**Background**
A toy brand that sells online wants a push-along robot that a child builds from a gear construction set. It is for children from five up, who should see how turning wheels move other things, then take the robot apart and build something else. Sets travel by parcel, and broken or missing pieces cause most returns.

**Goals**
- Pushing the robot turns its head and both arms. At 0.2 m/s they turn at 30 to 90 rpm.
- This works on a smooth table with the hand only pushing, not pressing down.
- Each arm reaches at least 100 mm out from its shoulder, can be posed by hand, keeps its pose, and ends in a claw that holds a 10 g play piece.
- A child builds it and takes it apart without tools. No joint made by the child needs more than 40 N to pull apart.
- Pieces serve in other builds too.

**Constraints**
- 100,000 sets a year.
- In any pose the finished robot fits a shelf space 350 mm high, wide and deep.
- Mass below 500 g.
- It bears a child's hand leaning on the shoulders with 20 N, and stands on a 10 degree slope with the head turned any way.
- No batteries. Indoor use, 0 to 40 °C.
- EN 71-1 and ASTM F963 apply. Parts too small or too stiff for a child to fit must not come loose in play.
- A parcel drop of 0.8 m may part joints but must not break pieces.
- The maker is a toy firm with moulding, printing, assembly and packing halls. Its suppliers offer die casting, stamping, turning, wire forming, extrusion, wood routing, rubber moulding, sheet work and textiles.

## Design

**What the brief asks in numbers**

The hand's 20 N sets the frame's strength. The push sets the gear train, because one tyre's grip is all the drive there is. The shelf sets the height. At 100,000 sets, repeated shapes run to a million pieces a year, so each should serve in many places.

**Grid and joints**

1. **One square grid.** Tubes are 19 mm square and 34 mm long. With a 19 mm connector between them, gear centres lie 53 mm apart. An elbow has a reach of 37.5 mm, which is 53/√2, so gears at its two ends mesh too. Round tubes would let gears twist out of line.

2. **Push fits that grip where the wall gives.** A socket is 16.0 mm inside. A plug is 15.95 mm at its corners, which guide, and 16.15 mm over a 3 mm land in the middle of each side, which grips. A plug tight all round would press on the stiff corners, where small moulding errors change the force most. Estimated pull-off is 7 to 25 N.

3. **Six-way connector.** It has a plug at each end of its post, and on each of four sides a pair of blades round a slit snap pin. One piece thus joins tubes and carries gears, wheels or the head.

**From wheel to arms and head**

4. **Equal gears.** The tyre is 68.5 mm across, so 0.2 m/s gives 0.2/0.03425 = 5.8 rad/s, or 56 rpm. Eight teeth everywhere keep that speed at arms and head, and one gear shape serves 11 places. Tips are 64 mm across and roots 40.6 mm, which leaves 0.7 mm at 53 mm centres.

5. **One driven side, bridged by a crown.** The far rear wheel drives the foot gear, the waist gear and the far shoulder. A crown gear with eight pegs lies across both shoulder gears, turns the head and drives the near arm the other way. A second train on the near side would turn that arm the same way as the far one and lock everything, so the near waist pin stays bare.

6. **Two storeys on a raised beam.** A claw bent down sweeps 103 mm round the shoulder axis. With a straight beam through both axles, the rear tyre would start 84 mm from that axis and the claw could strike it. An elbow over the rear axle lifts the beam and moves the tyre out to 114 mm. The price is a column that leans 11.8 degrees. So the head sits straight over its pin, on two tubes: set 37.5 mm off by an elbow, it would swing uphill, take the gear train's peak from 68 to 74 N mm and let the robot tip at about 13 degrees instead of 15. A third storey would add 52 mm and take the head past 350 mm.

7. **Bearings for levered wheels.** Gears snap on a 5.75 mm shank in a 6 mm bore. A skirt behind each gear's hub runs on the pin's 8 mm collar and takes the wheel's leverage off the slit shank. A rear wheel carries about 7.5 N, 25 mm out from the frame: 190 N mm, or about 5 MPa in the slotted collar.

**Arms that keep a pose**

8. **Clicks instead of friction.** In each arm hinge a 0.25 mm rib on a springy cheek drops into a grooved ring, every 12 degrees. Friction would need a cheek that stays bent, and plastic under lasting load relaxes. Here the cheek bends only between clicks.

9. **Claw.** Two jaws share a pin, and a steel torsion spring shuts them with 17 N mm. At the 43 mm tip that is 0.4 N. Two faces at a friction of 0.3 hold 0.24 N, against 0.1 N for 10 g.

| Axis | Needs | Has |
|---|---|---|
| Gear train at far rear wheel | 26 N mm on average, 68 at peak with both arms bent square (estimate) | 30 N mm by the robot's own weight |
| Arm hinge | 0.1 N × 103 + 0.2 N × 55 = 21 N mm | about 80 N mm (estimate) |
| Wrist swivel | about 3 N mm with the claw swung | about 10 N mm (estimate) |
| Claw hinge | about 6 N mm | about 25 N mm (estimate) |

The tyre's figure is 1.1 N × 0.8 friction × 34.25 mm. There are no motors, cables or hoses.

**Strength under the hand**

10. **Beam.** Of 20 N on the shoulders, 7.2 N reaches the front axle. It bends the first beam joint by 7.2 × 130 = 940 N mm, which is about 2 MPa in the tube. The joint governs: a levered plug presses on the tube's corners. A lead-in 2.5 mm long keeps it off the free edge, and 0.8 mm inside radii spread the load.

**Making**

Everything but the claw spring is injection moulded, in 23 shapes.
- ABS for elbows, gears, discs, caps, arms and hinge block: stiff, glossy and easy to colour. Cores need draft and even walls, mostly 1.3 to 2.5 mm.
- Polycarbonate for tubes: it costs more, but bears the load that a levered plug puts on their corners.
- Acetal for connectors, couplers, the adapter and all pins: these spring or slide.
- TPE for tyres, moulded 0.8 mm smaller than the rim so that they grip it and carry the drive. The same ring frames the eyes.
- Tubes lie on their diagonal in the mould, so their outsides need no draft. Discs need two slides for the tyre groove.
- Jaws are moulded as half shells and cemented, which gives hollow walls and room for the spring.
- Bought in: the claw spring, coiled from 0.7 mm wire.

**Assembly and service**

At the factory:
1. Lay the spring in the moving jaw and cement the jaw halves.
2. Snap the wrist on the link, then pin the claw to it and the link to its base.
3. Pin the hinge block that makes the nose. Hinge pins and springs are then meant to stay captive (see the check).

By the child:
1. Join the rear connector, elbow and foot connector, then build the beam forward.
2. Stack the column, adapter and axle pin.
3. Snap on the gears in mesh, then plug in wheels and caps.
4. Set the shoulder gears so that the crown's pegs centre in their gaps, and snap on the crown.
5. Add neck, head, nose and eyes, then the arms.

Every joint made by the child pulls apart again, so a lost piece is replaced singly.

**Check against the brief**

The model doesn't yet have the four-wheel drive due before release: it still has only the far rear wheel driving, and the shorter beam.

- Turning at 30 to 90 rpm: met, 56 rpm while the tyre grips.
- Works without pressing down: **missed**. At peaks the tyre skids unless the hand bears down with about 4 N on the rear elbow or 7 N on the shoulders. Before release all four wheels must drive, with the front pair on one axle and one more gear on each side of a beam 17 mm longer, at the price of two more shapes and some skidding in curves. The axle, its bearings in the frame and the way its wheels lock on it have yet to be worked out. The grip is then 4.1 N × 0.8 × 34.25 mm = 112 N mm, against 26 + 2 × 21 = 68 N mm for friction and both arms bent square with their play pieces; a trial on a smooth table must confirm it.
- Reach of 100 mm: met, 120 mm from the gear's face.
- Keeps its pose: to be tested, since the click forces are estimates.
- Holds 10 g: met by calculation for a thin piece, 0.24 N against 0.1 N. A thick one may slide out of the wedge between the open jaws: to be tested. At a friction of 0.3 it does so once they open past 2 × atan 0.3 = 33 degrees, and they open to 60, so the play piece must be kept thin enough or the jaws given faces that grip better.
- No tools, no batteries: met; the child's joints are push and snap fits, and the hand is the only drive.
- Pull-off below 40 N: to be tested. The connector's blades are sensitive: 0.05 mm either way moves them from 7 to 28 N in a tube, and 0.1 mm can reach 60 N. Their outward swell is trimmed to a pull gauge when the mould is tried.
- Pieces for other builds: met; tubes, connectors and gears fit one another on the grid.
- Shelf of 350 mm: met; at most about 330 high, 299 wide with arms out, and 255 long (under 280 with the longer beam).
- Mass below 500 g: met as drawn by estimate, about 420 g (about 450 with the added gears, connector and axle). The spare gear for slopes comes on top, so the release version must be weighed.
- 100,000 sets a year: not shown yet; mould cavities and press time must be worked out, for 1.4 million gears among others (11 a set as drawn, two added and one spare).
- 20 N on the shoulders: to be tested. The tube's corners may see 39 MPa, close to what ABS bears, so the tubes are polycarbonate, which yields at about 60 MPa (60/39 = 1.5). Each beam joint kinks by about 2 degrees. The tubes' push fits must be gauged and left plugged for weeks, to show that the strained walls don't crack.
- Slope of 10 degrees: to be tested; it should tip at about 15. The tyres' middles stand 34.5 mm out, and the centre of mass lies about 121 mm up and 1 mm to one side: 33.5/121 = tan 15.5°. The slope pulls with 4.1 N × sin 10° = 0.7 N and nothing brakes the rolling wheels, so the set must also hold a spare gear, which isn't in the model yet: snapped on the near waist pin, it locks the rear wheels of a parked robot (see 5). Facing downhill, these still carry 1.7 N and grip with 1.7 × 0.8 = 1.4 N. Tipping must be worked out anew with the longer beam.
- Small or stiff parts staying in place: to be tested. The hinge pins' barbs catch by (5.4 − 4.6)/2 = 0.4 mm a side; the pull they bear has yet to be worked out.
- EN 71-1, ASTM F963, parcel drop and temperature range: to be tested.

Still open: an arm bent 60 degrees or more can meet the turning head, so the builder must pose it clear. The far arm, bent fully, can also touch the waist gear with a thumb lever. Either the arm hinges get stops short of 60 degrees, or the buyer must agree to leave the posing to the child; that answer isn't in yet. Accepted trade-offs: the crown has about 15 degrees of backlash, and the head tilts a little on its pin.

design.py (build123d, millimetres) builds the pieces and their assembly, and ends with product, the parts list, where each made piece names the folder of its shop programs. Its other words: bodies: what moves as one, the first standing still; joins: how the copies of a body hold; joints: a tree, each at 0 in the pose drawn; stops: copies that meet at the end of a range; couples: gears, screws, belts and cables; rolls: how it runs on the floor; springs: their two ends; order: each copy with the way it comes from, and how far; show: about six seconds of the product at work; along: threaded on before the wire is fixed; carries: the load of its use; yearly: how many are made in a year; spec: the ratings, loads, sizes and flows of such a product; drives: what moves each axis; tools: tool points with their payload. Part 1 of 2:

FILE: design.py
"""Push-along robot built from a moulded gear construction set."""

from functools import cache
from math import acos, atan2, degrees, pi, radians, sqrt, tan

from build123d import *


# Moulding
WALL = 1.5
DRAFT = 0.6  # long cores and square sides
FREE_DRAFT = 1.0  # faces that fit nothing
SHUT_OFF = 3  # faces that run on where the mould's halves shut on each other
LEAD = 0.4  # lead-in of sockets, plugs and hubs
GRIP = 0.2  # interference at the ribs of a recess and the roots of a connector's blades; the thin walls bow to take it

# The set's square push fit: a plug enters a tube, a tube enters a recess
SQUARE, CORNER, MOUTH_EDGE = 19, 1.5, 0.5
SOCKET, SOCKET_CORNER = SQUARE - 2 * WALL, 0.6
SEAT = 6  # parallel length of sockets and plugs
PLUG_GRIP, PLUG_LAND, PLUG_PLAY = 0.15, 3, 0.05  # a plug is tight in the middle of a wall, which gives, and free at the stiff corners
PLUG, PLUG_BORE, PLUG_SLIT = SOCKET - PLUG_PLAY, 12.8, 2
RECESS, RECESS_DEPTH, RECESS_RIB = 20, 5.5, 3
GUIDE_RIB, GUIDE_RIB_AT = 2, 6.5
SPIGOT, SPIGOT_BORE, SPIGOT_LAND, SPIGOT_SEAT = 18.8, 15.8, 3, 2.9  # a drafted square whose lands fit a recess

# The set's snap pin and the hub that runs on it
BORE, BEARING = 6, 6.5
PIN_PLAY, END_PLAY, PIN_ROOT = 0.25, 0.25, 0.3
BARB_D, BARB_LENGTH, PIN_SLIT, COLLAR_D = 6.7, 2.7, 1.2, 8
BARB_BACK, BARB_FLATS, SLIT_MOUTH, SLIT_ROOT = 30, 4, 1.8, 3.3
HUB_D, HUB_MOUTH, HUB_SUNK, HUB_BACK_D = 12, 9.4, 1.3, 9.4
HUB_END = RECESS_DEPTH + BEARING

# Frame pieces
TUBE_LENGTH = 34
TUBE_FILLET, TUBE_LEAD, TUBE_LEAD_LENGTH = 0.8, 0.25, 2.5  # the long lead-in keeps a levered plug off the tube's free edge
SPACING = TUBE_LENGTH + SQUARE  # between gears in mesh
ELBOW_REACH = SPACING / sqrt(2)  # gears at the two ends of an elbow mesh too
ELBOW_LEG = ELBOW_REACH - SQUARE / 2
LONG_PLUG, STOP_POST = 10.5, 1.8
BLADE_GAP = 0.35  # behind a gear, so that one that is tilted bears on the blades as well as on its pin
BLADE_SPLAY, BLADE_SWELL = 0.14, 3  # the blades swell outward that far behind a socket's mouth, and grip by springing against its walls
BLADE_CORNER = 1.6  # like a plug, they are free in the socket's stiff corners
SHORT_PLUG, FLANGE = 8.5, 2
SLEEVE, LEDGE_OPENING = 12, 10.6
AXLE_HEAD, AXLE_SEAT, AXLE_PLATE, AXLE_NECK, AXLE_COLLAR, AXLE_RIB = 11, 5.4, 1.3, 10, 4.8, 2
AXLE_PLAY = 0.1  # at the corners of the axle pin's plates, which keep it from rocking

# Gears: 8 teeth; circle of the tips' centres, tip radius, root circle radius, root fillet
TEETH = 8
TOOTH_STEP = 360 / TEETH
SPUR_FORM = (27.2, 4.8, 20.3, 5.6)  # the next tooth takes over before the pressure angle passes 21 deg
GEAR_WIDTH, GEAR_EDGE, GEAR_WALL = 10, 1.6, 1.6
SKIRT_D, SKIRT = 11.2, 4.5
FACE_RINGS, RING_WIDTH, RING_DEPTH, RING_BREAKS = (15.7, 17.5), 0.7, 0.25, 12
CROWN_FORM = (28.3, 4, 22.1, 6.4)  # follows the pegs
CROWN_PLATE, CROWN_BOSS = 5.5, 9.5
PEG_CIRCLE, PEG_D, PEG_LENGTH, PEG_END = 29, 6.4, 10.8, 2.8

# Wheels and eyes
DISC_D, DISC_WIDTH, DISC_RIM, DISC_GAP = 63.5, 10, 2.6, 1
GROOVE_WIDTH, GROOVE_DEPTH, BEAD_PLAY, DISC_SKIN = 3, 1.1, 0.1, 1.8
DISC_BOSS = DISC_WIDTH + DISC_GAP + RECESS_DEPTH  # reaches the floor of the axle gear's recess
TREAD_D, TYRE_D, TYRE_WIDTH, TYRE_RIBS, RIB_ROOT, RIB_TIP = 66.3, 68.5, 9, 22, 3, 1.6
TYRE_STRETCH = 0.8  # the tyre is moulded that much smaller than the rim, and so carries the drive
CAP_D, CAP_SIDE, CAP_DOME, CAP_EDGE = 28, 8.2, 1.1, 1.2
CAP_RINGS, DIMPLES, DIMPLE_CIRCLE, DIMPLE_D, DIMPLE_DEPTH = (5.2, 12.2), 8, 9, 3.4, 0.8

# Hinges that are posed by hand: a rib in the springy fork clicks into a grooved ring on the inner part, in whose hollow the pin's barbs catch
HINGE_PIN_D, ROOT_PIN, CLAW_PIN, PIN_END = 4.4, 31, 26, 0.6
EYE_D, FUNNEL, FUNNEL_ANGLE = 4.6, 0.9, 35  # the fork's funnel closes the barbs on the pin's way in
PIN_BARB, PIN_SLOT, BARB_PLAY = 0.5, 1.6, 0.4
RING_HIGH, RING_EDGE, RING_LEAD = 0.35, 0.8, 0.6  # the grooved ring
CLICK, CLICK_WIDTH, CLICK_LENGTH = 0.25, 1.1, 2  # the fork is bent only between two clicks, so it takes no set
ARM_CLICK, CLAW_CLICK, NOSE_CLICK = 12, 15, 15  # degrees apart; they hold about 80, 25 and 75 N mm
HINGE_RISE = 10  # a hinge's axis above the closed end of its sleeve

# Arms
BASE_LENGTH, LUG_WIDTH = 13.5, 14
LUG_HOLLOW = 7.4
LINK_LENGTH, LINK_THICK, LINK_EDGE, LINK_END = 36.5, 18, 1.2, 2
CHEEK_GAP, CHEEK_ROOT = LINK_THICK - 2 * WALL, LUG_WIDTH / 2 + 0.4
ARM_LUG = (BASE_LENGTH, LUG_WIDTH, CHEEK_GAP - 2 * RING_HIGH, LUG_HOLLOW)
ROUND_BOSS_D, ROUND_BOSS = 10, 2
TAB_LENGTH, TAB_WIDTH, TAB_HIGH, TAB_CUT = 8, 5, 0.8, 1  # from the pin; the tab carries the rib, and the cut round it lets that cheek spring
JOURNAL_D, JOURNAL_BORE, JOURNAL_PLAY, JOURNAL_RIB = 12, 8, 0.2, 1.3  # the wrist turns on it
HOOK_AT, HOOK_CATCH, HOOK_SQUEEZE, HOOK_WIDTH, HOOK_ROOT, HOOK_TIP = 1.8, 0.55, 0.25, 6, 1.5, 1  # the hooks hold the wrist with about 10 N mm
HOOK_CLEAR = 0.5  # of the window on each side of a hook's root
WRIST, WRIST_LENGTH, EAR_REACH, EAR_ROOT, EAR_R, EAR = 23.5, 11.5, 11.5, 17.4, 5, 2.5
WRIST_DEPTH = WRIST_LENGTH - GEAR_WALL
EAR_BOSS_D, EAR_BOSS = 7.8, 1
CLAW_LENGTH, CLAW_WIDTH, CLAW_THICK, CLAW_TIP = 43, 34, 12.5, 9
CLAW_HEEL, CLAW_SHOULDER, CLAW_ROOT = 6, 25, (-1.5, 5)
WINDOW_FROM, WINDOW_TO, WINDOW_WIDTH = 5.5, 21.7, 14.4
JAW_TEETH, JAW_TOOTH, JAW_TOOTH_HEIGHT, JAW_GAP, JAW_EDGE = 5, 3.6, 3.4, 0.3, 0.6
KNUCKLE_R, KNUCKLE, KNUCKLE_PLAY = 5.4, 4, 0.3  # the jaws interleave on the claw's pin
# A torsion spring shuts the claw with 17 N mm, 0.7 N at the first tooth, and with 40 N mm when it is wide open
SPRING_WIRE, SPRING_D, SPRING_COILS, SPRING_PITCH, SPRING_LEG, SPRING_PRELOAD = 0.7, 6.8, 5, 0.75, 9, 45
SPRING_ROOM_D, SPRING_ROOM, LEG_SLOT, LEG_SWEEP = 8, 5.2, 1.2, (20, 122)
LEG_AT = SPRING_PITCH * SPRING_COILS / 2  # above and below the seam
LEVER_AT, LEVER_ANGLE, LEVER_LENGTH, LEVER_THICK, LEVER_HIGH = (3.8, 13.6), 146, 10, 3.2, 9.6
MOCK_SCREWS = ((30, 7.4, 4.4), (16.5, 12.1, 4.4), (4.3, 7.4, 3))  # x, y, diameter
DOWEL_D, DOWEL_LENGTH, DOWEL_BOSS_D, CEMENT_GAP = 2.2, 3, 4.2, 0.2
ROOT_FACE, CLAW_FACE = LINK_THICK / 2 + ROUND_BOSS, CLAW_THICK / 2 + RING_HIGH + EAR + EAR_BOSS  # where the pins go in

# Hinge block
BLOCK_LENGTH, BLOCK_LUG_WIDTH, BLOCK_LUG = 13.5, 11, 8.4
BLOCK_EAR_ROOT, BLOCK_EYE_R, BLOCK_EAR, BLOCK_RING = 14, 5, 2, 2
BLOCK_PIN, BLOCK_HOLLOW = 17, 3.4
KNUCKLE_LUG = (BLOCK_LENGTH, BLOCK_LUG_WIDTH, BLOCK_LUG, BLOCK_HOLLOW)
BLOCK_FACE = BLOCK_LUG / 2 + RING_HIGH + BLOCK_EAR + BLOCK_RING

# The build, in the chassis' own frame: along the beam, across, up the column
GEAR_FACE = 28.5  # follows the crown's pegs
WHEEL_FACE = GEAR_FACE + DISC_GAP + DISC_WIDTH
FOOT = (ELBOW_REACH, ELBOW_REACH)
STATIONS = {
    "rear": (0, 0),
    "foot": FOOT,
    "idler": (FOOT[0] + SPACING + FLANGE + TUBE_LENGTH, FOOT[1]),
    "front": (FOOT[0] + 2 * SPACING + FLANGE + TUBE_LENGTH, FOOT[1]),
    "waist": (FOOT[0], FOOT[1] + SPACING),
    "shoulder": (FOOT[0], FOOT[1] + 2 * SPACING),
}
LEAN = degrees(atan2(STATIONS["front"][1], STATIONS["front"][0]))
CROWN_FACE = 41  # above the shoulder axis
NECK_PIN = SQUARE / 2 + SLEEVE
CROWN_STEP = CROWN_FACE - NECK_PIN - AXLE_HEAD - END_PLAY - BEARING
COUPLER_AT = SQUARE / 2 + TUBE_LENGTH + FLANGE / 2  # from a connector's centre, one tube further on
EYE_FACE = COUPLER_AT + FLANGE / 2 + LONG_PLUG + 2 * END_PLAY + DISC_BOSS
EYE_PIN = EYE_FACE - HUB_END - END_PLAY - AXLE_HEAD
NEAR, FAR = -1, 1

HEAD_TURN, NOSE_DROP, EYE_TURN = -44, 5 * NOSE_CLICK, 21
NEAR_FOOT, NEAR_IDLER, NEAR_SHOULDER, FAR_IDLER, FAR_SHOULDER = 49, 2.5, -23.5, 25.5, -66.5
ARM_POSE = {NEAR: (ARM_CLICK, 4, 0), FAR: (-3 * ARM_CLICK, -3, 0)}  # arm hinge, wrist roll, claw swing
ARM_SWING, CLAW_SWING, NOSE_SWING = 90, 30, 90  # each way; the claw stops with a thumb lever on the wrist
# An arm that is bent 60 deg or more can meet the head as both turn; the builder poses it clear


# Shared sketches and features

STANDING = (Align.CENTER, Align.CENTER, Align.MIN)


def square(size, corner, z=0):
    with BuildSketch(Plane.XY.offset(z)) as sketch:
        RectangleRounded(size, size, corner)
    return sketch.sketch


def toothed(form, z=0, inset=0):
    """Round tips and round roots joined by straight flanks; the recess' sides face a gap."""
    tip_circle, tip_r, root_circle, root_r = form
    tip = Vector(tip_circle, 0)
    root = Vector(root_circle + root_r, 0).rotate(Axis.Z, TOOTH_STEP / 2)
    normal = (root - tip).normalized().rotate(Axis.Z, -degrees(acos((tip_r + root_r) / (root - tip).length)))
    crest, trough = tip + normal * (tip_r - inset), root - normal * (root_r + inset)
    points = [
        Vector(crest.X, -crest.Y), tip + Vector(tip_r - inset, 0), crest,
        trough, root.normalized() * (root_circle - inset), Vector(trough.X, -trough.Y).rotate(Axis.Z, TOOTH_STEP),
        Vector(crest.X, -crest.Y).rotate(Axis.Z, TOOTH_STEP),
    ]
    with BuildSketch(Plane.XY.offset(z)) as sketch:
        with BuildLine():
            for k in range(TEETH):
                turned = [p.rotate(Axis.Z, (k + 0.5) * TOOTH_STEP) for p in points]
                ThreePointArc(*turned[0:3])
                Line(*turned[2:4])
                ThreePointArc(*turned[3:6])
                Line(*turned[5:7])
        make_face()
    return sketch.sketch


def outline(points, plane=Plane.XY):
    with BuildSketch(plane) as sketch:
        Polygon(*points, align=None)
        if sketch.face().normal_at().Z < 0:
            Polygon(*points[::-1], align=None, mode=Mode.REPLACE)
    return sketch.sketch


def ear(root, rise, radius, plane):
    """A lug that tapers from its root to a round eye."""
    eye, corner = Vector(0, rise), Vector(root / 2, 0)
    touch = eye + (corner - eye).normalized().rotate(Axis.Z, degrees(acos(radius / (corner - eye).length))) * radius
    with BuildSketch(plane) as sketch:
        with BuildLine():
            Polyline((-touch.X, touch.Y), -corner, corner, touch)
            ThreePointArc(touch, (0, rise + radius), (-touch.X, touch.Y))
        make_face()
    return sketch.sketch


def upper(part):
    return part.edges().group_by(Axis.Z)[-1]


def slope(height, angle=FREE_DRAFT):
    return height * tan(radians(angle))


def drafted(sketch, height, angle=DRAFT):
    """A sketch drawn up along z, its sides leaning in."""
    with BuildPart() as part:
        extrude(sketch, height, dir=(0, 0, 1))
        draft(part.faces().sort_by(Axis.Z)[1:-1], Plane.XY.offset(sketch.bounding_box().min.Z), angle)
    return part.part


def tapered_square(size, corner, height):
    return drafted(square(size, corner), height)


def facing(origin, way):
    """A place whose z axis points along x or y."""
    return Plane(origin, x_dir=(0, 0, 1), z_dir=way).location


@cache
def socket(depth, size=SOCKET, seat=SEAT, corner=SOCKET_CORNER, lead=LEAD, lead_length=LEAD):
    """The room of a square socket, from its mouth along z."""
    with BuildPart() as room:
        extrude(square(size + 2 * lead, corner + lead), lead_length, taper=degrees(atan2(lead, lead_length)))
        if seat:
            extrude(square(size, corner), seat)
        if depth > seat:
            add(drafted(square(size, corner, seat), depth - seat))
    return room.part


@cache
def plug(length):
    """A solid square plug from its shoulder along z. Its corners guide it in the socket and keep it from rocking; a narrow land on each side grips."""
    land = (SOCKET + PLUG_GRIP) / 2
    with BuildPart() as part:
        add(tapered_square(PLUG, 1, length))
        chamfer(upper(part), LEAD)
        side = [(land, 0), (land, SEAT), (PLUG / 2 - 2 * LEAD, length - LEAD)]
        for plane in (Plane.XZ, Plane.YZ):
            extrude(outline(side + [(-x, z) for x, z in side[::-1]], plane), PLUG_LAND / 2, both=True)
    return part.part


@cache
def slit_plug(length, bore_depth):
    """The hollow, slit plug of coupler and adapter; its bore takes an axle pin's head."""
    with BuildPart() as part:
        add(plug(length))
        with Locations(Location((0, 0, length), (180, 0, 0))):
            add(socket(bore_depth, PLUG_BORE, min(bore_depth, SEAT + WALL)), mode=Mode.SUBTRACT)
        mouth = PLUG_SLIT / 2 + slope(length)
        slit = [(-PLUG_SLIT / 2, 0), (PLUG_SLIT / 2, 0), (mouth, length), (-mouth, length)]
        extrude(outline(slit, Plane.YZ), SQUARE, both=True, mode=Mode.SUBTRACT)
    return part.part


@cache
def snap_pin(collar):
    """A slit, barbed pin along x, its shoulder at x = 0. The barb's back is sloped, so a hand pulls the hub off;
    its flats and the slit's flared mouth let it close far enough to pass the bore."""
    r, barb = (BORE - PIN_PLAY) / 2, BEARING + END_PLAY
    crest, tip = barb + (BARB_D / 2 - r) / tan(radians(BARB_BACK)), barb + BARB_LENGTH
    with BuildPart() as pin:
        profile = [(0, r + PIN_ROOT), (PIN_ROOT, r), (barb, r), (crest, BARB_D / 2), (crest + 0.3, BARB_D / 2), (tip, BORE / 2 - LEAD), (tip, 0)]
        revolve(outline([(-collar, 0), (-collar, COLLAR_D / 2), (0, COLLAR_D / 2), *profile]), Axis.X)
        flat = [(barb - 1, BARB_D / 2 + 0.2), (crest - 0.1, BARB_FLATS / 2), (tip, BARB_FLATS / 2), (tip, BARB_D / 2 + 0.2)]
        for side in (-1, 1):
            extrude(outline([(x, side * z) for x, z in flat], Plane.XZ), BARB_D, both=True, mode=Mode.SUBTRACT)
        with BuildSketch():
            with Locations((tip, 0)):
                SlotOverall(2 * (tip + SLIT_ROOT), PIN_SLIT)
            add(outline([(barb - 2, -PIN_SLIT / 2), (tip, -SLIT_MOUTH / 2), (tip, SLIT_MOUTH / 2), (barb - 2, PIN_SLIT / 2)]))
        extrude(amount=COLLAR_D, both=True, mode=Mode.SUBTRACT)
    return pin.part


@cache
def recess():
    """The room of the square recess below a face at z = 0. The middle rib of each side grips what is pushed in; two near the corners guide it."""
    rib, half = (SQUARE - GRIP) / 2, RECESS / 2
    with BuildPart() as guide:
        with BuildSketch(Plane.XY.offset(-RECESS_DEPTH)) as foot:
            with Locations((SQUARE / 2, 0)):
                Rectangle(WALL, GUIDE_RIB, align=(Align.MIN, Align.CENTER))
        add(drafted(foot.sketch, RECESS_DEPTH - 0.1))
        chamfer(upper(guide), 0.5)
    with BuildPart() as room:
        add(drafted(square(RECESS, 1), RECESS_DEPTH, FREE_DRAFT))
        section = [(rib, RECESS_DEPTH), (rib, 1), (half, LEAD), (half, RECESS_DEPTH)]
        for k in range(4):
            extrude(outline(section, Plane.XZ.rotated((0, 0, 90 * k))), RECESS_RIB / 2, both=True, mode=Mode.SUBTRACT)
        mirror(about=Plane.XY, mode=Mode.REPLACE)
        with PolarLocations(0, 4), GridLocations(0, 2 * GUIDE_RIB_AT, 1, 2):
            add(guide.part, mode=Mode.SUBTRACT)
    return room.part


@cache
def hub_box(step=RECESS_DEPTH):
    """The square box behind a recess with its hub; the barb lies on the step, that far below the face."""
    back, end = RECESS_DEPTH + WALL, step + BEARING
    with BuildPart() as box:
        add(drafted(square(RECESS + 2 * WALL, 1 + WALL, WALL / 2), back - WALL / 2, FREE_DRAFT))
        mirror(about=Plane.XY, mode=Mode.REPLACE)
        add(recess(), mode=Mode.SUBTRACT)
        lean, back_r = slope(RECESS_DEPTH), BORE / 2 + slope(BEARING - LEAD, DRAFT)
        revolve(outline([
            (0, -step), (HUB_MOUTH / 2 - lean, -step), (HUB_MOUTH / 2, -HUB_SUNK), (HUB_D / 2 - lean, -HUB_SUNK),
            (HUB_D / 2, -RECESS_DEPTH), (HUB_BACK_D / 2 + lean, -back), (HUB_BACK_D / 2, -end), (0, -end),
        ], Plane.XZ), Axis.Z)
        revolve(outline([(0, 0), (BORE / 2, 0), (BORE / 2, -step), (back_r, LEAD - end), (back_r + LEAD, -end), (0, -end)], Plane.XZ), Axis.Z, mode=Mode.SUBTRACT)
    return box.part


def lands(length, seat, lead, at=0, across=SQUARE):
    """A land on each of four sides, for the ribs of a recess: drafted, then parallel over the seat, then a lead-in."""
    out, root, free = across / 2, SQUARE / 2 - 0.6, length - seat - lead
    foot = [(out + slope(free, DRAFT), 0)] if free > 0 else []
    foot += [(out, max(free, 0))] if seat else []
    with BuildPart() as part:
        for k in range(4):
            section = outline([(root, 0), *foot, (out, length - lead), (root, length)], Plane.XZ.rotated((0, 0, 90 * k)).offset(at))
            extrude(section, SPIGOT_LAND / 2, both=True)
    return part.part


@cache
def spigot(length):
    """A square that hangs below z = 0 and fits a recess."""
    with BuildPart() as part:
        add(tapered_square(SPIGOT, CORNER, length))
        chamfer(upper(part), LEAD)
        add(lands(length - 0.2, SPIGOT_SEAT, 0.8))
        mirror(about=Plane.XY, mode=Mode.REPLACE)
    return part.part


def stacking_boss(end):
    """The hollow square on the back of disc and crown; it fits the recess of another piece."""
    start = RECESS_DEPTH + WALL
    with BuildPart() as boss:
        with Locations((0, 0, -start)):
            add(spigot(end - start))
        with Locations((0, 0, -end)):
            add(tapered_square(SPIGOT_BORE, SOCKET_CORNER, end - start), mode=Mode.SUBTRACT)
    return boss.part


@cache
def face_rings():
    """Two fine grooves round the recess; the outer one is broken at even steps."""
    with BuildPart() as rings:
        for r in FACE_RINGS:
            revolve(outline([(r - RING_WIDTH / 2, 0), (r, -RING_DEPTH), (r + RING_WIDTH / 2, 0)], Plane.XZ), Axis.Z)
        with PolarLocations(FACE_RINGS[1], RING_BREAKS, 180 / RING_BREAKS):
            Box(RING_WIDTH + 0.4, 1, 1, mode=Mode.SUBTRACT)
    return rings.part


@cache
def closed_sleeve(length):
    """A socket with a closed top, its mouth at z = 0. The socket is drafted all along and grips a plug at the end of its seat."""
    with BuildPart() as part:
        add(tapered_square(SPIGOT, CORNER, length))
        fillet(upper(part), 1)
        fillet(part.edges().group_by(Axis.Z)[0], MOUTH_EDGE)
        add(socket(length - WALL, SOCKET + 2 * slope(SEAT, DRAFT), 0), mode=Mode.SUBTRACT)
    return part.part


# Frame pieces


def make_tube():
    with BuildPart() as tube:
        extrude(square(SQUARE, CORNER), TUBE_LENGTH)
        chamfer(tube.edges().filter_by(Axis.Z, reverse=True), 0.3)
        with Locations(Location(), Location((0, 0, TUBE_LENGTH), (180, 0, 0))):
            add(socket(TUBE_LENGTH / 2, corner=TUBE_FILLET, lead=TUBE_LEAD, lead_length=TUBE_LEAD_LENGTH), mode=Mode.SUBTRACT)
    return tube.part


def elbow_sockets():
    """The long core reaches the back wall; the short one meets its side."""
    return (
        facing((ELBOW_LEG, 0, 0), (-1, 0, 0)) * socket(ELBOW_LEG + SOCKET / 2 - 0.2),
        facing((0, ELBOW_LEG, 0), (0, -1, 0)) * socket(ELBOW_LEG - SOCKET / 2 + 1),
    )


def make_elbow():
    half, past = SQUARE / 2, ELBOW_LEG + 2 * CORNER
    with BuildPart() as elbow:
        with BuildSketch() as plan:
            Polygon((-half, -half), (past, -half), (past, half), (half, half), (half, past), (-half, past), align=None)
            fillet(plan.vertices().sort_by_distance((-half, -half))[0], 2)
            fillet(plan.vertices().sort_by_distance((half, half))[0], 0.5)
        add(drafted(plan.sketch, half))
        fillet(upper(elbow), CORNER)
        mirror(about=Plane.XY)
        for way in ((1, 0, 0), (0, 1, 0)):
            split(bisect_by=Plane(Vector(way) * ELBOW_LEG, z_dir=way), keep=Keep.BOTTOM)
        add(elbow_sockets(), mode=Mode.SUBTRACT)
    return elbow.part


def make_connector():
    """Six-way connector: a square plug at each end of the post, and on each side two blades, which are a plug too, round a snap pin."""
    half, land = SQUARE / 2, (SOCKET + GRIP) / 2
    seat, tip, shoulder = half + SEAT, GEAR_FACE - RECESS_DEPTH - WALL - BLADE_GAP, GEAR_FACE - HUB_END - END_PLAY
    half_high = PLUG / 2  # the blades' edges follow the socket from its mouth to their tips, and bear when the joint is levered
    with BuildPart() as side:
        blade = [(land - 1, land - WALL), (tip, land - WALL), (tip, land - 0.3), (half + BLADE_SWELL, land + BLADE_SPLAY), (half, land), (land - 1, land)]
        add(drafted(outline(blade), land))
        mirror(about=Plane.XZ)
        mirror(about=Plane.XY)
        with BuildSketch(Plane.XZ) as elevation:
            edge = [(0, half_high), (seat, half_high), (tip, half_high - slope(tip - seat, DRAFT))]
            Polygon(*[(x, -z) for x, z in edge], *edge[::-1], align=None)
            fillet(elevation.vertices().group_by(Axis.X)[-1], 1.2)
        extrude(amount=SQUARE, both=True, mode=Mode.INTERSECT)
        with Locations(*[Location((half, y * (land + 0.1), z * (land + 0.1)), (45, 0, 0)) for y in (-1, 1) for z in (-1, 1)]):
            Box(2 * tip, BLADE_CORNER, BLADE_CORNER, mode=Mode.SUBTRACT)  # clears the socket's corners
        with Locations((shoulder, 0, 0)):
            add(snap_pin(shoulder - land + 1))
        with BuildSketch():  # cores the collar behind a web that ties the prongs
            web = shoulder - SLIT_ROOT - PIN_SLIT
            with Locations(((half + web) / 2, 0)):
                SlotOverall(web - half, PIN_SLIT)
        extrude(amount=COLLAR_D, both=True, mode=Mode.SUBTRACT)
    with BuildPart() as connector:
        add(tapered_square(2 * (land + slope(half, DRAFT)), 1, half))
        with GridLocations(SQUARE - STOP_POST, SQUARE - STOP_POST, 2, 2):
            add(tapered_square(STOP_POST, 0.3, half))
        with Locations((0, 0, half)):
            add(plug(LONG_PLUG))
        with Locations(Location((0, 0, half + LONG_PLUG), (180, 0, 0))):
            add(tapered_square(PLUG_BORE, SOCKET_CORNER, half + LONG_PLUG), mode=Mode.SUBTRACT)
        mirror(about=Plane.XY)
        with PolarLocations(0, 4):
            add(side.part)
    return connector.part


def make_coupler():
    seat = COUPLER_AT + FLANGE / 2 + LONG_PLUG - EYE_PIN
    with BuildPart() as coupler:
        extrude(square(SQUARE, CORNER), FLANGE / 2, both=True)
        with Locations((0, 0, FLANGE / 2), Location((0, 0, -FLANGE / 2), (180, 0, 90))):
            add(slit_plug(LONG_PLUG, seat))
        with Locations(Location((0, 0, FLANGE / 2 + LONG_PLUG), (180, 0, 0)), (0, 0, -FLANGE / 2 - LONG_PLUG)):
            add(tapered_square(LEDGE_OPENING + 1, SOCKET_CORNER, FLANGE / 2 + LONG_PLUG), mode=Mode.SUBTRACT)  # leaves a ledge for an axle pin
    return coupler.part


def make_adapter():
    with BuildPart() as adapter:
        add(tapered_square(SQUARE, CORNER, SLEEVE))
        fillet(upper(adapter), 0.5)
        add(socket(LONG_PLUG + 0.2), mode=Mode.SUBTRACT)
        add(tapered_square(LEDGE_OPENING, SOCKET_CORNER, SLEEVE), mode=Mode.SUBTRACT)  # leaves a ledge for an axle pin
        with Locations((0, 0, SLEEVE)):
            add(slit_plug(SHORT_PLUG, SHORT_PLUG))
    return adapter.part


def axle_plate(across):
    """A plate of the axle pin's head, that wide over its lands, with a lead-in."""
    with BuildPart() as plate:
        with BuildSketch(Plane.YZ):
            RectangleRounded(PLUG_BORE - AXLE_PLAY, PLUG_BORE - AXLE_PLAY, 1)
            Rectangle(across, PLUG_LAND)
            Rectangle(PLUG_LAND, across)
        extrude(amount=AXLE_PLATE)
        with BuildPart(mode=Mode.INTERSECT) as lead_in:
            Box(AXLE_PLATE, across, across, align=(Align.MIN, Align.CENTER, Align.CENTER))
            chamfer(lead_in.edges().group_by(Axis.X)[0], 0.3)
    return plate.part


def make_axle_pin():
    """A snap pin on a square head that is pushed into the bore of a plug. The inner plate guides it at the plug's stiff root;
    the outer one grips where the plug springs, and its lands span the slit."""
    neck = AXLE_HEAD - AXLE_COLLAR
    with BuildPart() as pin:
        add(axle_plate(PLUG_BORE - AXLE_PLAY))
        with Locations((AXLE_SEAT - AXLE_PLATE, 0, 0)):
            add(axle_plate(PLUG_BORE + PLUG_GRIP))
        with BuildSketch(Plane.YZ):
            Rectangle(AXLE_NECK, AXLE_RIB)
            Rectangle(AXLE_RIB, AXLE_NECK)
        extrude(amount=AXLE_SEAT)
        with BuildSketch(Plane.YZ.offset(AXLE_SEAT)):
            RectangleRounded(AXLE_NECK, AXLE_NECK, 1)
        extrude(amount=neck - AXLE_SEAT)
        with Locations((AXLE_HEAD, 0, 0)):
            add(snap_pin(AXLE_COLLAR))
    return pin.part


# Gears, wheels and caps: the face lies at z = 0


def gear_shell(form, width):
    with BuildPart() as shell:
        add(drafted(toothed(form, -width), width, FREE_DRAFT))
        fillet(upper(shell), GEAR_EDGE)
        with BuildPart(mode=Mode.SUBTRACT) as hollow:
            add(drafted(toothed(form, -width, GEAR_WALL), width - GEAR_WALL, FREE_DRAFT))
            fillet(upper(hollow), 0.6)
        add(face_rings(), mode=Mode.SUBTRACT)
        add(recess(), mode=Mode.SUBTRACT)
    return shell.part


def skirt(step=RECESS_DEPTH):
    """Behind a hub; it runs on the pin's collar, and so takes the leverage of an arm, a wheel or the head off the slit shank."""
    back, hub_end = RECESS_DEPTH + WALL, step + BEARING
    r, end = (COLLAR_D + PIN_PLAY) / 2, hub_end + SKIRT
    mouth = r + slope(SKIRT - LEAD, DRAFT)
    with BuildPart() as part:
        revolve(outline([
            (r, -back), (SKIRT_D / 2 + slope(end - back), -back), (SKIRT_D / 2, -end), (mouth + LEAD, -end), (mouth, LEAD - end), (r, -hub_end),
        ], Plane.XZ), Axis.Z)
    return part.part


def make_gear():
    with BuildPart() as gear:
        add(gear_shell(SPUR_FORM, GEAR_WIDTH))
        add(hub_box())
        add(skirt())
    return gear.part


def make_crown():
    tip = CROWN_PLATE + PEG_LENGTH
    r = PEG_D / 2 - slope(tip - WALL)
    with BuildPart() as peg:
        with BuildSketch(Plane.XZ) as section:
            Polygon((0, -tip), (r, -tip), (PEG_D / 2, -WALL), (0, -WALL), align=None)
            fillet(section.vertices().sort_by_distance((r, -tip))[0], PEG_END)
        revolve(axis=Axis.Z)
    with BuildPart() as crown:
        add(gear_shell(CROWN_FORM, CROWN_PLATE))
        add(hub_box(CROWN_STEP))
        add(skirt(CROWN_STEP))
        add(stacking_boss(CROWN_BOSS))
        with PolarLocations(PEG_CIRCLE, TEETH, TOOTH_STEP / 2):
            add(peg.part)
    return crown.part


def groove(play=0):
    """Section of the rim groove, or with play of the tyre's bead, about z = 0."""
    r, mouth, floor = DISC_D / 2, GROOVE_WIDTH / 2 - play, GROOVE_WIDTH / 2 - 0.3 - play
    return [(r, -mouth), (r - GROOVE_DEPTH + play, -floor), (r - GROOVE_DEPTH + play, floor), (r, mouth)]


def make_disc():
    r, skin = DISC_D / 2, DISC_SKIN
    with BuildPart() as disc:
        with BuildSketch(Plane.XZ) as section:
            Polygon(
                (0, 0), (0, -skin), (r - DISC_RIM - slope(DISC_WIDTH), -skin), (r - DISC_RIM, -DISC_WIDTH), (r, -DISC_WIDTH),
                *[(x, z - DISC_WIDTH / 2) for x, z in groove()], (r, 0), align=None,
            )
            for corner in ((r, 0), (r - DISC_RIM, -skin)):
                fillet(section.vertices().sort_by_distance(corner)[0], 0.6)
        revolve(axis=Axis.Z)
        add(recess(), mode=Mode.SUBTRACT)
        add(hub_box())
        add(stacking_boss(DISC_BOSS))
    return disc.part


def make_tyre():
    r, tread, half = DISC_D / 2, TREAD_D / 2, TYRE_WIDTH / 2
    with BuildPart() as rib:
        root = tread - 0.3
        extrude(outline([(root, -RIB_ROOT / 2), (TYRE_D / 2, -RIB_TIP / 2), (TYRE_D / 2, RIB_TIP / 2), (root, RIB_ROOT / 2)]), half, both=True)
        chamfer(rib.edges().filter_by(Axis.Y).group_by(Axis.X)[-1], 0.5)
    with BuildPart() as tyre:
        inside = [(x - TYRE_STRETCH / 2, z) for x, z in [(r, -half), *groove(BEAD_PLAY), (r, half)]]
        revolve(outline([*inside, (tread, half), (tread, -half)], Plane.XZ), Axis.Z)
        with PolarLocations(0, TYRE_RIBS):
            add(rib.part)
    return tyre.part


def make_cap():
    """Hub cap and eye cap; the rim's edge lies at z = 0, on the disc's face."""
    r, top = CAP_D / 2, CAP_SIDE + CAP_DOME
    inside, plug_length = CAP_SIDE - WALL + 0.3, RECESS_DEPTH - 0.3
    dome_r = (r**2 + CAP_DOME**2) / (2 * CAP_DOME)
    dimple_r = ((DIMPLE_D / 2) ** 2 + DIMPLE_DEPTH**2) / (2 * DIMPLE_DEPTH)

    def dome(x):
        return top - dome_r + sqrt(dome_r**2 - x**2)

    with BuildPart() as cap:
        with BuildSketch(Plane.XZ) as section:
            with BuildLine():
                edge = (r - slope(CAP_SIDE), CAP_SIDE)
                Polyline((0, top), (0, 0), (r, 0), edge)
                TangentArc((0, top), edge, tangent=(1, 0))
            make_face()
            fillet(section.vertices().sort_by_distance(edge)[0], CAP_EDGE)
            with Locations(*[(x, dome(x) + 0.15) for x in CAP_RINGS]):
                Circle(0.45, mode=Mode.SUBTRACT)
        revolve(axis=Axis.Z)
        with Locations((0, 0, dome(DIMPLE_CIRCLE) + dimple_r - DIMPLE_DEPTH)), PolarLocations(DIMPLE_CIRCLE, DIMPLES):
            Sphere(dimple_r, mode=Mode.SUBTRACT)
        add(spigot(plug_length))
        with Locations((0, 0, -plug_length)):
            add(tapered_square(SPIGOT_BORE, SOCKET_CORNER, plug_length + inside), mode=Mode.SUBTRACT)
        with BuildSketch() as pockets:
            Circle(r - WALL)
            Rectangle(SQUARE + 0.2, SQUARE + 0.2, mode=Mode.SUBTRACT)
            fillet(pockets.vertices(), 0.6)
        add([drafted(face, inside) for face in pockets.faces()], mode=Mode.SUBTRACT)
    return cap.part


# Arms: a hinge's pin lies along y in the base and the wrist, along z in the link and the jaws

ACROSS = facing((0, 0, 0), (0, 1, 0))


def eye_room(face, funnel=LEAD):
    """Half the room of a hinge pin, from the middle along z, with a funnel in the face that lies that high."""
    r = EYE_D / 2
    mouth = r + slope(funnel, FUNNEL_ANGLE)
    with BuildPart() as room:
        revolve(outline([(0, 0), (r, 0), (r, face - funnel), (mouth, face), (mouth, ROOT_PIN), (0, ROOT_PIN)], Plane.XZ), Axis.Z)
    return room.part


def pin_seat(face):
    """The room of a hinge pin along z, through a fork whose two faces lie that far out."""
    with BuildPart() as room:
        with Locations(Location(), Rot(180, 0, 0)):
            add(eye_room(face, FUNNEL))
    return room.part


def click_vee(start, face):
    """Section of a groove or rib that points down from a face, that far along x."""
    return outline([(0, face - CLICK), (CLICK_WIDTH, face + CLICK), (-CLICK_WIDTH, face + CLICK)], Plane.YZ.offset(start))


def click_ring(width, thick, step):
    """The grooved ring on the upper face of an inner part of that size; its sloping side leads it into the fork."""
    r, face = width / 2 - RING_EDGE, thick / 2 + RING_HIGH
    with BuildPart() as groove:
        extrude(click_vee(r - CLICK_LENGTH, face), CLICK_LENGTH + RING_EDGE, dir=(1, 0, 0))
    with BuildPart() as ring:
        with Locations((0, 0, face - RING_LEAD)):
            Cone(r + RING_LEAD, r, RING_LEAD, align=STANDING)
        with PolarLocations(0, 360 // step):
            add(groove.part, mode=Mode.SUBTRACT)
    return ring.part


def click_rib(width, thick, end):
    """The rib that lies in that ring. It runs along x to the fork's root and leans with its draft, so it is no undercut."""
    start = width / 2 - RING_EDGE - CLICK_LENGTH + 0.2
    with BuildPart() as rib:
        extrude(click_vee(start, thick / 2 + RING_HIGH + slope(CLICK_LENGTH, DRAFT)), end - start, dir=(1, 0, -slope(1, DRAFT)))
    return rib.part


def lug(width, length, start, axis):
    """A round-topped lug along z, drafted in its length."""
    with BuildPart() as part:
        extrude(ear(width + 2 * slope(axis - start), axis - start, width / 2, Plane.XZ.shift_origin((0, 0, start))), length / 2, both=True)
        high = axis - start + width / 2
        ends = [(-length / 2, start), (length / 2, start), (length / 2 - slope(high, DRAFT), start + high), (slope(high, DRAFT) - length / 2, start + high)]
        extrude(outline(ends, Plane.YZ), width, both=True, mode=Mode.INTERSECT)
    return part.part


def lug_hollow(length, width, thick, hollow, wall=WALL):
    """The hollow of a lug: wide below the eyes, and narrow between them, where the pin's barbs lie."""
    start = length - WALL
    with BuildSketch(Plane.XY.offset(start)) as plan:
        RectangleRounded(width - 2 * wall, thick - 2 * wall, SOCKET_CORNER)
    with BuildPart() as room:
        add(drafted(plan.sketch, HINGE_RISE - EYE_D / 2 - wall))
        add(lug(width - 2 * wall - 0.4, hollow + 2 * (WALL - wall + slope(HINGE_RISE + WALL, DRAFT)), start, length + HINGE_RISE))
    return room.part


def sleeve_with_lug(length, width, thick, hollow, click):
    """A closed socket with a hollow hinge lug, cored from inside the socket."""
    axis = length + HINGE_RISE
    with BuildPart() as part:
        add(closed_sleeve(length))
        add(lug(width, thick, length, axis))
        add(lug_hollow(length, width, thick, hollow), mode=Mode.SUBTRACT)
        with Locations(*[facing((0, 0, axis), (0, side, 0)) for side in (-1, 1)]):
            add(click_ring(width, thick, click))
            add(eye_room(thick / 2 + RING_HIGH), mode=Mode.SUBTRACT)
    return part.part


def make_arm_base():
    """Its lands are as deep as a gear's recess. The middle ones grip; those at the stiff corners just meet the guide ribs when it is home:
    it comes off with about 25 N, holds 200 N mm without slipping, and wedges when the arm is levered harder."""
    length = RECESS_DEPTH - MOUTH_EDGE + LEAD
    with BuildPart() as base:
        add(sleeve_with_lug(*ARM_LUG, ARM_CLICK))
        with Locations((0, 0, MOUTH_EDGE)):
            add(lands(length, length, LEAD))
            for at in (-GUIDE_RIB_AT, GUIDE_RIB_AT):
                add(lands(length, 0, LEAD, at, SQUARE - PLUG_PLAY))
    return base.part


def link_room():
    """The slot between the link's cheeks and the hollow of link and journal, open toward the hinge. The rib stands on the cheek with the tab."""
    half, inner = SQUARE / 2, CHEEK_GAP / 2
    depth, bore = LINK_LENGTH - LINK_END - CHEEK_ROOT, LINK_END + WRIST_DEPTH - WALL
    with BuildSketch() as section:
        RectangleRounded(CHEEK_GAP, SOCKET, SOCKET_CORNER)
    with BuildPart() as room:
        mouth = inner + slope(half + CHEEK_ROOT, DRAFT)
        cheek = [(-half, mouth + 0.3), (WALL - half, mouth - slope(WALL, DRAFT)), (CHEEK_ROOT, inner)]
        extrude(outline([(x, -z) for x, z in cheek] + cheek[::-1], Plane.XZ), SQUARE, both=True)
        with Locations(facing((CHEEK_ROOT, 0, 0), (1, 0, 0))):
            add(drafted(section.sketch, depth))
            with Locations((0, 0, depth)):
                Cone(JOURNAL_BORE / 2, JOURNAL_BORE / 2 - slope(bore), bore, align=STANDING)
        add(click_rib(*ARM_LUG[1:3], LINK_LENGTH), rotation=(180, 0, 0), mode=Mode.SUBTRACT)
    return room.part


def make_arm_link():
    """A square tube with two springy cheeks at one end, and at the other a closed journal with a groove for the wrist's hooks."""
    half, r, end = LINK_THICK / 2, JOURNAL_D / 2, WRIST_DEPTH + 0.1
    with BuildPart() as link:
        with BuildSketch() as plan:
            Circle(SQUARE / 2)
            Rectangle(LINK_LENGTH, SQUARE, align=(Align.MIN, Align.CENTER))
            fillet(plan.vertices().group_by(Axis.X)[-1], CORNER)
        add(drafted(plan.sketch, half))
        fillet(upper(link), LINK_EDGE)
        with Locations((0, 0, half)):
            Cone(ROUND_BOSS_D / 2, ROUND_BOSS_D / 2 - 1, ROUND_BOSS, align=STANDING)
        mirror(about=Plane.XY)
        with BuildSketch(Plane.XY.offset(-half)):
            Rectangle(TAB_LENGTH, TAB_WIDTH, align=(Align.MIN, Align.CENTER))
        extrude(amount=-TAB_HIGH)
        with BuildSketch(Plane.XY.offset(-half)):
            Rectangle(TAB_LENGTH + TAB_CUT, TAB_WIDTH + 2 * TAB_CUT, align=(Align.MIN, Align.CENTER))
            Rectangle(TAB_LENGTH, TAB_WIDTH, align=(Align.MIN, Align.CENTER), mode=Mode.SUBTRACT)
            Circle(ROUND_BOSS_D / 2, mode=Mode.SUBTRACT)
        extrude(amount=2 * WALL, mode=Mode.SUBTRACT)
        shoulder, neck = END_PLAY + HOOK_AT + 0.05, r - HOOK_CATCH
        journal = [(-1, 0), (-1, neck), (shoulder, neck), (shoulder, r), (end - 3 * LEAD, r), (end - LEAD, r - LEAD), (end, 0)]
        revolve(outline([(LINK_LENGTH + x, y) for x, y in journal]), Axis.X)
        add(link_room(), mode=Mode.SUBTRACT)
        add(pin_seat(ROOT_FACE), mode=Mode.SUBTRACT)
    return link.part


def ears(root, rise, radius, thick, boss_d, boss, inner_width, inner_thick):
    """Two drafted hinge ears that stand on z = 0, each with a lead-in at its tip and a boss outside round its eye; one has the rib."""
    high, inner = rise + radius, inner_thick / 2 + RING_HIGH - slope(rise - inner_width / 2 + RING_EDGE, DRAFT)
    outer, lean = inner + thick, slope(high, DRAFT)
    with BuildPart() as pair:
        extrude(ear(root, rise, radius, Plane.XZ), 2 * outer, both=True)
        section = [(inner, 0), (outer + lean, 0), (outer, high), (inner + lean + LEAD, high), (inner + slope(high - 1, DRAFT), high - 1)]
        extrude(outline(section, Plane.YZ), root, both=True, mode=Mode.INTERSECT)
        with Locations(Location((0, inner_thick / 2 + RING_HIGH + thick / 2, rise), (-90, 0, 0))):
            Cylinder(boss_d / 2, thick / 2 + boss, align=STANDING)
        mirror(about=Plane.XZ)
        with Locations(facing((0, 0, rise), (0, 1, 0))):
            add(click_rib(inner_width, inner_thick, rise + 0.5), rotation=(0, 0, 180))
    return pair.part


def hook_pair(section):
    """A section on each side of the wrist's axis. It narrows with the hook toward its tip, and in the end wall it stands clear of the hook's root."""
    tip, root, top = (HOOK_WIDTH / 2 + slope(z - WRIST_DEPTH, SHUT_OFF) for z in (0, WRIST_DEPTH, WRIST_LENGTH))
    side = [(tip, 0), (root, WRIST_DEPTH), (root + HOOK_CLEAR, WRIST_DEPTH), (top + HOOK_CLEAR, WRIST_LENGTH)]
    with BuildPart() as pair:
        extrude(outline(section, Plane.YZ), HOOK_WIDTH, both=True)
        extrude(outline(side + [(-x, z) for x, z in side[::-1]], Plane.XZ), WRIST, both=True, mode=Mode.INTERSECT)
        mirror(about=Plane.XZ)
    return pair.part


def hook_windows():
    """The rooms above the wrist's two hooks, through its end wall between the ears."""
    y, rise = (JOURNAL_D + JOURNAL_PLAY) / 2, WRIST_LENGTH - HOOK_AT
    lean, shut = slope(rise, DRAFT), slope(rise, SHUT_OFF)
    return hook_pair([(y - WALL, HOOK_AT), (y, HOOK_AT), (y + lean, WRIST_LENGTH), (y - WALL - shut, WRIST_LENGTH)])


def make_wrist():
    """An open cup with two ears for the claw. Four ribs run on the link's journal; two hooks catch in its groove and rub there."""
    bore, tip = (JOURNAL_D + JOURNAL_PLAY) / 2, JOURNAL_D / 2 - HOOK_CATCH - HOOK_SQUEEZE
    start, depth, lean = END_PLAY, WRIST_DEPTH, slope(WRIST_DEPTH, DRAFT)

    def blade(width):
        return [(lean - width / 2, start), (width / 2 - lean, start), (width / 2, depth), (-width / 2, depth)]

    with BuildPart() as ribs:
        for turn in (45, -45):
            extrude(outline(blade(JOURNAL_RIB), Plane.XZ.rotated((0, 0, turn))), (WRIST - GEAR_WALL) / sqrt(2) - 0.5, both=True)
        revolve(outline([(0, 0), (bore + lean + 2 * LEAD, 0), (bore + lean, 1), (bore, depth), (0, depth)], Plane.XZ), Axis.Z, mode=Mode.SUBTRACT)
    hook = [(bore, start), (bore + HOOK_TIP, start), (bore + HOOK_ROOT, depth), (bore, depth), (bore, HOOK_AT), (tip, HOOK_AT), (tip, HOOK_AT - LEAD)]
    with BuildPart() as wrist:
        add(tapered_square(WRIST, CORNER, WRIST_LENGTH))
        fillet(upper(wrist), 1)
        add(tapered_square(WRIST - 2 * GEAR_WALL, SOCKET_CORNER, depth), mode=Mode.SUBTRACT)
        add([ribs.part, hook_pair(hook)])
        with Locations((0, 0, WRIST_LENGTH)):
            add(ears(EAR_ROOT, EAR_REACH, EAR_R, EAR, EAR_BOSS_D, EAR_BOSS, 2 * KNUCKLE_R, CLAW_THICK))
        add(hook_windows(), mode=Mode.SUBTRACT)
        with Locations(Pos(0, 0, WRIST_LENGTH + EAR_REACH) * ACROSS):
            add(pin_seat(CLAW_FACE), mode=Mode.SUBTRACT)
    return wrist.part


def jaw_hollow(inset):
    """Plan of a jaw's hollow, that far inside its walls."""
    y, root = WINDOW_WIDTH / 2, JAW_TOOTH_HEIGHT / 2
    point = CLAW_SHOULDER + (CLAW_LENGTH - CLAW_SHOULDER) * (CLAW_WIDTH - 2 * root) / (CLAW_WIDTH - CLAW_TIP)
    heel = CLAW_HEEL + (CLAW_ROOT[0] - CLAW_HEEL) * (CLAW_WIDTH / 2 - y) / (CLAW_WIDTH / 2 - CLAW_ROOT[1])
    with BuildSketch() as plan:
        Polygon((heel, y), (WINDOW_TO, y), (WINDOW_TO, root), (point, root), (CLAW_SHOULDER, CLAW_WIDTH / 2), (CLAW_HEEL, CLAW_WIDTH / 2), align=None)
        offset(amount=-inset, kind=Kind.INTERSECTION)
        fillet(plan.vertices(), 0.8)
    return plan.sketch


def knuckle_relief(moving):
    """Room for the other jaw's knuckle."""
    r = KNUCKLE_R + JAW_GAP
    low, high = (KNUCKLE, CLAW_THICK / 2) if moving else (0, KNUCKLE + KNUCKLE_PLAY)
    radii = (r, r + slope(high - low)) if moving else (r + slope(high, SHUT_OFF), r)
    with BuildPart() as room:
        with Locations((0, 0, low)):
            Cone(*radii, high - low, align=STANDING)
    return room.part


def spring_room(moving):
    """A slot for one leg of the spring; in the moving jaw also a cup for the coil, and a gap in its rim through which the other leg swings."""
    x = (SPRING_D + SPRING_WIRE) / 2
    with BuildSketch() as plan:
        with Locations((x, 0)):
            Rectangle(LEG_SLOT, SPRING_LEG + 0.6, align=(Align.MAX, Align.MIN))
        if moving:
            Circle(SPRING_ROOM_D / 2)
            Polygon((0, 0), *[Vector(2 * KNUCKLE_R, 0).rotate(Axis.Z, -a) for a in LEG_SWEEP[::-1]], align=None)
    with BuildPart() as room:
        extrude(plan.sketch, SPRING_ROOM / 2, dir=(0, 0, 1))
    return room.part

def jaw_half(moving, dowels):
    """Half a jaw, open toward z = 0. The moving jaw has three teeth and the inner knuckle; the fixed jaw has two, and the outer knuckles, which click in the wrist's ears."""
    half, y, gap = CLAW_THICK / 2, WINDOW_WIDTH / 2, JAW_GAP / 2
    first = CLAW_LENGTH - JAW_TEETH * JAW_TOOTH
    teeth, level = [(WINDOW_TO, gap)], gap
    for k in range(JAW_TEETH):
        new = JAW_TOOTH_HEIGHT / 2 * (-1 if (k % 2 == 0) == moving else 1)
        x = first + k * JAW_TOOTH + (JAW_GAP if new < level else -JAW_GAP)
        teeth += [(x, level), (x, new)]
        level = new
    with BuildPart() as lever:
        extrude(ear(LEVER_HIGH + 0.2, LEVER_LENGTH - LEVER_HIGH / 2 + WALL, LEVER_HIGH / 2, Plane.XZ.rotated((0, 90, 0))), LEVER_THICK / 2, both=True)
        fillet([e for e in lever.edges() if e.center().X > 0.1 and abs(e.center().Y) > 1], LEVER_THICK / 2 - 0.3)
        split(bisect_by=Plane.XY)
    with BuildPart() as jaw:
        with BuildSketch() as plan:
            Polygon(
                (2, 2), (WINDOW_FROM, 4), (WINDOW_FROM, y), (WINDOW_TO, y), *teeth, (CLAW_LENGTH, level), (CLAW_LENGTH, CLAW_TIP / 2),
                (CLAW_SHOULDER, CLAW_WIDTH / 2), (CLAW_HEEL, CLAW_WIDTH / 2), CLAW_ROOT, (CLAW_ROOT[0], 2), align=None,
            )
            fillet(plan.vertices().group_by(Axis.Y)[-1], 3)
            fillet([v for v in plan.vertices() if v.X > WINDOW_TO - 1 and v.Y < y + 1], 0.75)
        add(drafted(plan.sketch, half, FREE_DRAFT))
        fillet(upper(jaw), JAW_EDGE)
        with Locations(Location(LEVER_AT, LEVER_ANGLE) * Pos(-WALL, 0)):
            add(lever.part)
        add(drafted(jaw_hollow(WALL), half - WALL, FREE_DRAFT), mode=Mode.SUBTRACT)
        add(knuckle_relief(moving), mode=Mode.SUBTRACT)
        low, high = (0, KNUCKLE) if moving else (KNUCKLE + KNUCKLE_PLAY, half)
        with Locations((0, 0, low)):
            Cone(KNUCKLE_R, KNUCKLE_R - slope(high - low), high - low, align=STANDING)
        if not moving:
            add(click_ring(2 * KNUCKLE_R, CLAW_THICK, CLAW_CLICK))
        add(eye_room(high if moving else high + RING_HIGH), mode=Mode.SUBTRACT)
        add(spring_room(moving), mode=Mode.SUBTRACT)
        for x, y, d in MOCK_SCREWS:
            with Locations((x, y, half)):
                Torus(d / 2, 0.25, mode=Mode.SUBTRACT)
                for turn in (45, -45):
                    Box(0.6 * d, 0.6, 0.6, rotation=(0, 0, turn), mode=Mode.SUBTRACT)
        with Locations(*[(x, y, 0) for x, y, d in MOCK_SCREWS[:2]]):  # two dowels locate the halves, which are cemented together
            d = DOWEL_D + 1 if dowels else DOWEL_BOSS_D
            Cone(d / 2 - slope(half), d / 2, half - WALL, align=STANDING)
            if dowels:
                Cylinder((DOWEL_D - CEMENT_GAP) / 2, 2 * DOWEL_LENGTH)
            else:
                Cylinder(DOWEL_D / 2, 2 * (half - 2), mode=Mode.SUBTRACT)
        if dowels:
            chamfer(jaw.edges().group_by(Axis.Z)[0], 0.3)
        if moving != dowels:
            mirror(about=Plane.XZ, mode=Mode.REPLACE)
    return jaw.part


def make_moving_jaw():
    return jaw_half(moving=True, dowels=True)


def make_moving_jaw_back():
    return jaw_half(moving=True, dowels=False)


def make_fixed_jaw():
    return jaw_half(moving=False, dowels=True)


def make_fixed_jaw_back():
    return jaw_half(moving=False, dowels=False)


def hinge_pin(length, face, hollow):
    """A pin along x, alike at both ends. A slot that the fork hides lets its two square-ended barbs close; they open again in a hollow of that width."""
    with BuildPart() as pin:
        Cylinder(HINGE_PIN_D / 2, length, rotation=(0, 90, 0))
        fillet(pin.edges().filter_by(GeomType.CIRCLE), PIN_END)
        with BuildSketch(Plane.YZ):
            SlotOverall(HINGE_PIN_D + 2 * PIN_BARB, HINGE_PIN_D)
        extrude(amount=(hollow - BARB_PLAY) / 2, both=True)
        with BuildSketch():
            SlotOverall(2 * (face - FUNNEL), PIN_SLOT)
        extrude(amount=HINGE_PIN_D, both=True, mode=Mode.SUBTRACT)
    return pin.part


def make_root_pin():
    return hinge_pin(ROOT_PIN, ROOT_FACE, LUG_HOLLOW)


def make_claw_pin():
    return hinge_pin(CLAW_PIN, CLAW_FACE, SPRING_ROOM)


def make_claw_spring():
    """A torsion spring about z, as it lies in the shut claw; opening winds it tighter."""
    r = SPRING_D / 2
    with BuildPart() as spring:
        with BuildLine() as path:
            tail = Line((r, -SPRING_LEG, -LEG_AT), (r, 0, -LEG_AT))
            coil = Helix(SPRING_PITCH, 2 * LEG_AT, r, center=(0, 0, -LEG_AT))
            Line(coil @ 1, (r, SPRING_LEG, LEG_AT))
        with BuildSketch(Plane(tail @ 0, z_dir=tail % 0)):
            Circle(SPRING_WIRE / 2)
        sweep(path=path.wire())
    return spring.part


# Hinge block


def make_block_knuckle():
    """Its hollow lug has room for the tip of a connector's pin."""
    return sleeve_with_lug(*KNUCKLE_LUG, NOSE_CLICK)


def make_block_fork():
    with BuildPart() as block:
        add(closed_sleeve(BLOCK_LENGTH))
        with Locations((0, 0, BLOCK_LENGTH)):
            add(ears(BLOCK_EAR_ROOT, HINGE_RISE, BLOCK_EYE_R, BLOCK_EAR, 2 * BLOCK_EYE_R - 1, BLOCK_RING, BLOCK_LUG_WIDTH, BLOCK_LUG))
        with Locations(Pos(0, 0, BLOCK_LENGTH + HINGE_RISE) * ACROSS):
            add(pin_seat(BLOCK_FACE), mode=Mode.SUBTRACT)
    return block.part


def make_block_pin():
    return hinge_pin(BLOCK_PIN, BLOCK_FACE, BLOCK_HOLLOW)


# Places

CHASSIS = Pos(0, 0, TYRE_D / 2) * Rot(0, LEAN, 0)
AT = {name: CHASSIS * Pos(along, 0, up) for name, (along, up) in STATIONS.items()}
ALONG_BEAM, PIN_UP = Rot(0, 90, 0), Rot(0, -90, 0)
CROWN = AT["shoulder"] * Pos(0, 0, CROWN_FACE) * Rot(0, 0, HEAD_TURN)
NECK_COUPLER = TUBE_LENGTH + FLANGE / 2 - RECESS_DEPTH
HEAD = CROWN * Pos(0, 0, NECK_COUPLER + COUPLER_AT)  # straight over the neck pin, so that it doesn't swing uphill
NOSE = HEAD * Pos(SQUARE / 2 + BLOCK_LENGTH + HINGE_RISE, 0, 0)
FORK = NOSE * Rot(0, NOSE_DROP - 90, 0)
SIDES = {"near": NEAR, "far": FAR}


def meshed(turn):
    """How far a gear's recess is turned when its neighbour's is turned that far."""
    return TOOTH_STEP / 2 - turn


TURNS = {
    ("rear", NEAR): meshed(NEAR_FOOT), ("foot", NEAR): NEAR_FOOT, ("shoulder", NEAR): NEAR_SHOULDER,
    ("idler", NEAR): NEAR_IDLER, ("front", NEAR): meshed(NEAR_IDLER),
    ("rear", FAR): meshed(FAR_SHOULDER), ("foot", FAR): FAR_SHOULDER, ("waist", FAR): meshed(FAR_SHOULDER), ("shoulder", FAR): FAR_SHOULDER,
    ("idler", FAR): FAR_IDLER, ("front", FAR): meshed(FAR_IDLER),
}


def outward(place, side, distance, turn=0):
    """That far to one side of a place, z pointing outward."""
    return place * Pos(0, side * distance, 0) * Rot(0, -turn, 0) * Rot(-90 * side, 0, 0)


def gear_at(station, side, distance=GEAR_FACE):
    return outward(AT[station], side, distance, TURNS[station, side])


WHEELS = [(station, side) for station in ("rear", "front") for side in (NEAR, FAR)]
EYES = [outward(HEAD, side, EYE_FACE, EYE_TURN) for side in (NEAR, FAR)]
BASE = {side: gear_at("shoulder", side, GEAR_FACE - RECESS_DEPTH) for side in ARM_POSE}
LINK, WRIST_AT, CLAW_HINGE, CLAW = {}, {}, {}, {}
for side, (bend, roll, swing) in ARM_POSE.items():
    LINK[side] = BASE[side] * Pos(0, 0, BASE_LENGTH + HINGE_RISE) * Rot(0, -side * bend, 0) * ACROSS
    WRIST_AT[side] = LINK[side] * Pos(LINK_LENGTH + END_PLAY, 0, 0) * Rot(roll + 90, 0, 0) * Rot(0, 90, 0)
    CLAW_HINGE[side] = WRIST_AT[side] * Pos(0, 0, WRIST_LENGTH + EAR_REACH) * ACROSS
    CLAW[side] = CLAW_HINGE[side] * Rot(0, 0, -side * swing)

if __name__ == "__main__":
    tube, elbow, connector, coupler, axle_pin = make_tube(), make_elbow(), make_connector(), make_coupler(), make_axle_pin()
    gear, disc, tyre, cap = make_gear(), make_disc(), make_tyre(), make_cap()
    arm_base, arm_link, wrist, root_pin, claw_pin = make_arm_base(), make_arm_link(), make_wrist(), make_root_pin(), make_claw_pin()
    moving_jaw, moving_jaw_back, fixed_jaw, fixed_jaw_back = make_moving_jaw(), make_moving_jaw_back(), make_fixed_jaw(), make_fixed_jaw_back()
    claw_spring = make_claw_spring()
    assembly = Compound(children=[
        *[place * connector for place in AT.values()],  # Connector
        HEAD * Rot(90, 0, 0) * connector,  # Connector-7
        AT["rear"] * Pos(0, 0, ELBOW_REACH) * Rot(-90, 0, 0) * elbow,  # Elbow-1
        AT["foot"] * ALONG_BEAM * Pos(0, 0, SQUARE / 2) * tube,  # Tube-1
        AT["foot"] * ALONG_BEAM * Pos(0, 0, COUPLER_AT + FLANGE / 2) * tube,  # Tube-2
        AT["idler"] * ALONG_BEAM * Pos(0, 0, SQUARE / 2) * tube,  # Tube-3
        AT["foot"] * Pos(0, 0, SQUARE / 2) * tube,  # Tube-4
        AT["waist"] * Pos(0, 0, SQUARE / 2) * tube,  # Tube-5
        CROWN * Pos(0, 0, -RECESS_DEPTH) * tube,  # Tube-6
        *[outward(HEAD, side, SQUARE / 2) * tube for side in (NEAR, FAR)],  # Tube
        CROWN * Pos(0, 0, NECK_COUPLER + FLANGE / 2) * tube,  # Tube-9
        AT["foot"] * ALONG_BEAM * Pos(0, 0, COUPLER_AT) * coupler,  # Coupler-1
        CROWN * Pos(0, 0, NECK_COUPLER) * coupler,  # Coupler-2
        *[outward(HEAD, side, COUPLER_AT) * coupler for side in (NEAR, FAR)],  # Coupler
        AT["shoulder"] * Pos(0, 0, SQUARE / 2) * Rot(0, 0, 90) * make_adapter(),  # Adapter-1
        AT["shoulder"] * Pos(0, 0, NECK_PIN) * PIN_UP * axle_pin,  # Axle pin-1
        *[outward(HEAD, side, EYE_PIN) * PIN_UP * axle_pin for side in (NEAR, FAR)],  # Axle pin
        *[gear_at(*place) * gear for place in (("rear", NEAR), ("rear", FAR), ("waist", FAR))],  # Blue gear
        *[gear_at("foot", side) * gear for side in (NEAR, FAR)],  # Green gear
        *[gear_at(station, side) * gear for station in ("idler", "shoulder") for side in (NEAR, FAR)],  # Orange gear
        *[gear_at("front", side) * gear for side in (NEAR, FAR)],  # Teal gear
        CROWN * make_crown(),  # Crown gear-1
        *[gear_at(station, side, WHEEL_FACE) * disc for station, side in WHEELS],  # Disc
        *[eye * disc for eye in EYES],  # Disc
        *[outward(AT[station], side, WHEEL_FACE - DISC_WIDTH / 2, LEAN - 90) * tyre for station, side in WHEELS],  # Tyre
        *[eye * Pos(0, 0, -DISC_WIDTH / 2) * tyre for eye in EYES],  # Eye ring
        *[gear_at(station, side, WHEEL_FACE) * cap for station, side in WHEELS],  # Hub cap
        *[eye * cap for eye in EYES],  # Eye cap
        *[place * arm_base for place in BASE.values()],  # Arm base
        *[place * arm_link for place in LINK.values()],  # Arm link
        *[place * PIN_UP * root_pin for place in LINK.values()],  # Root pin
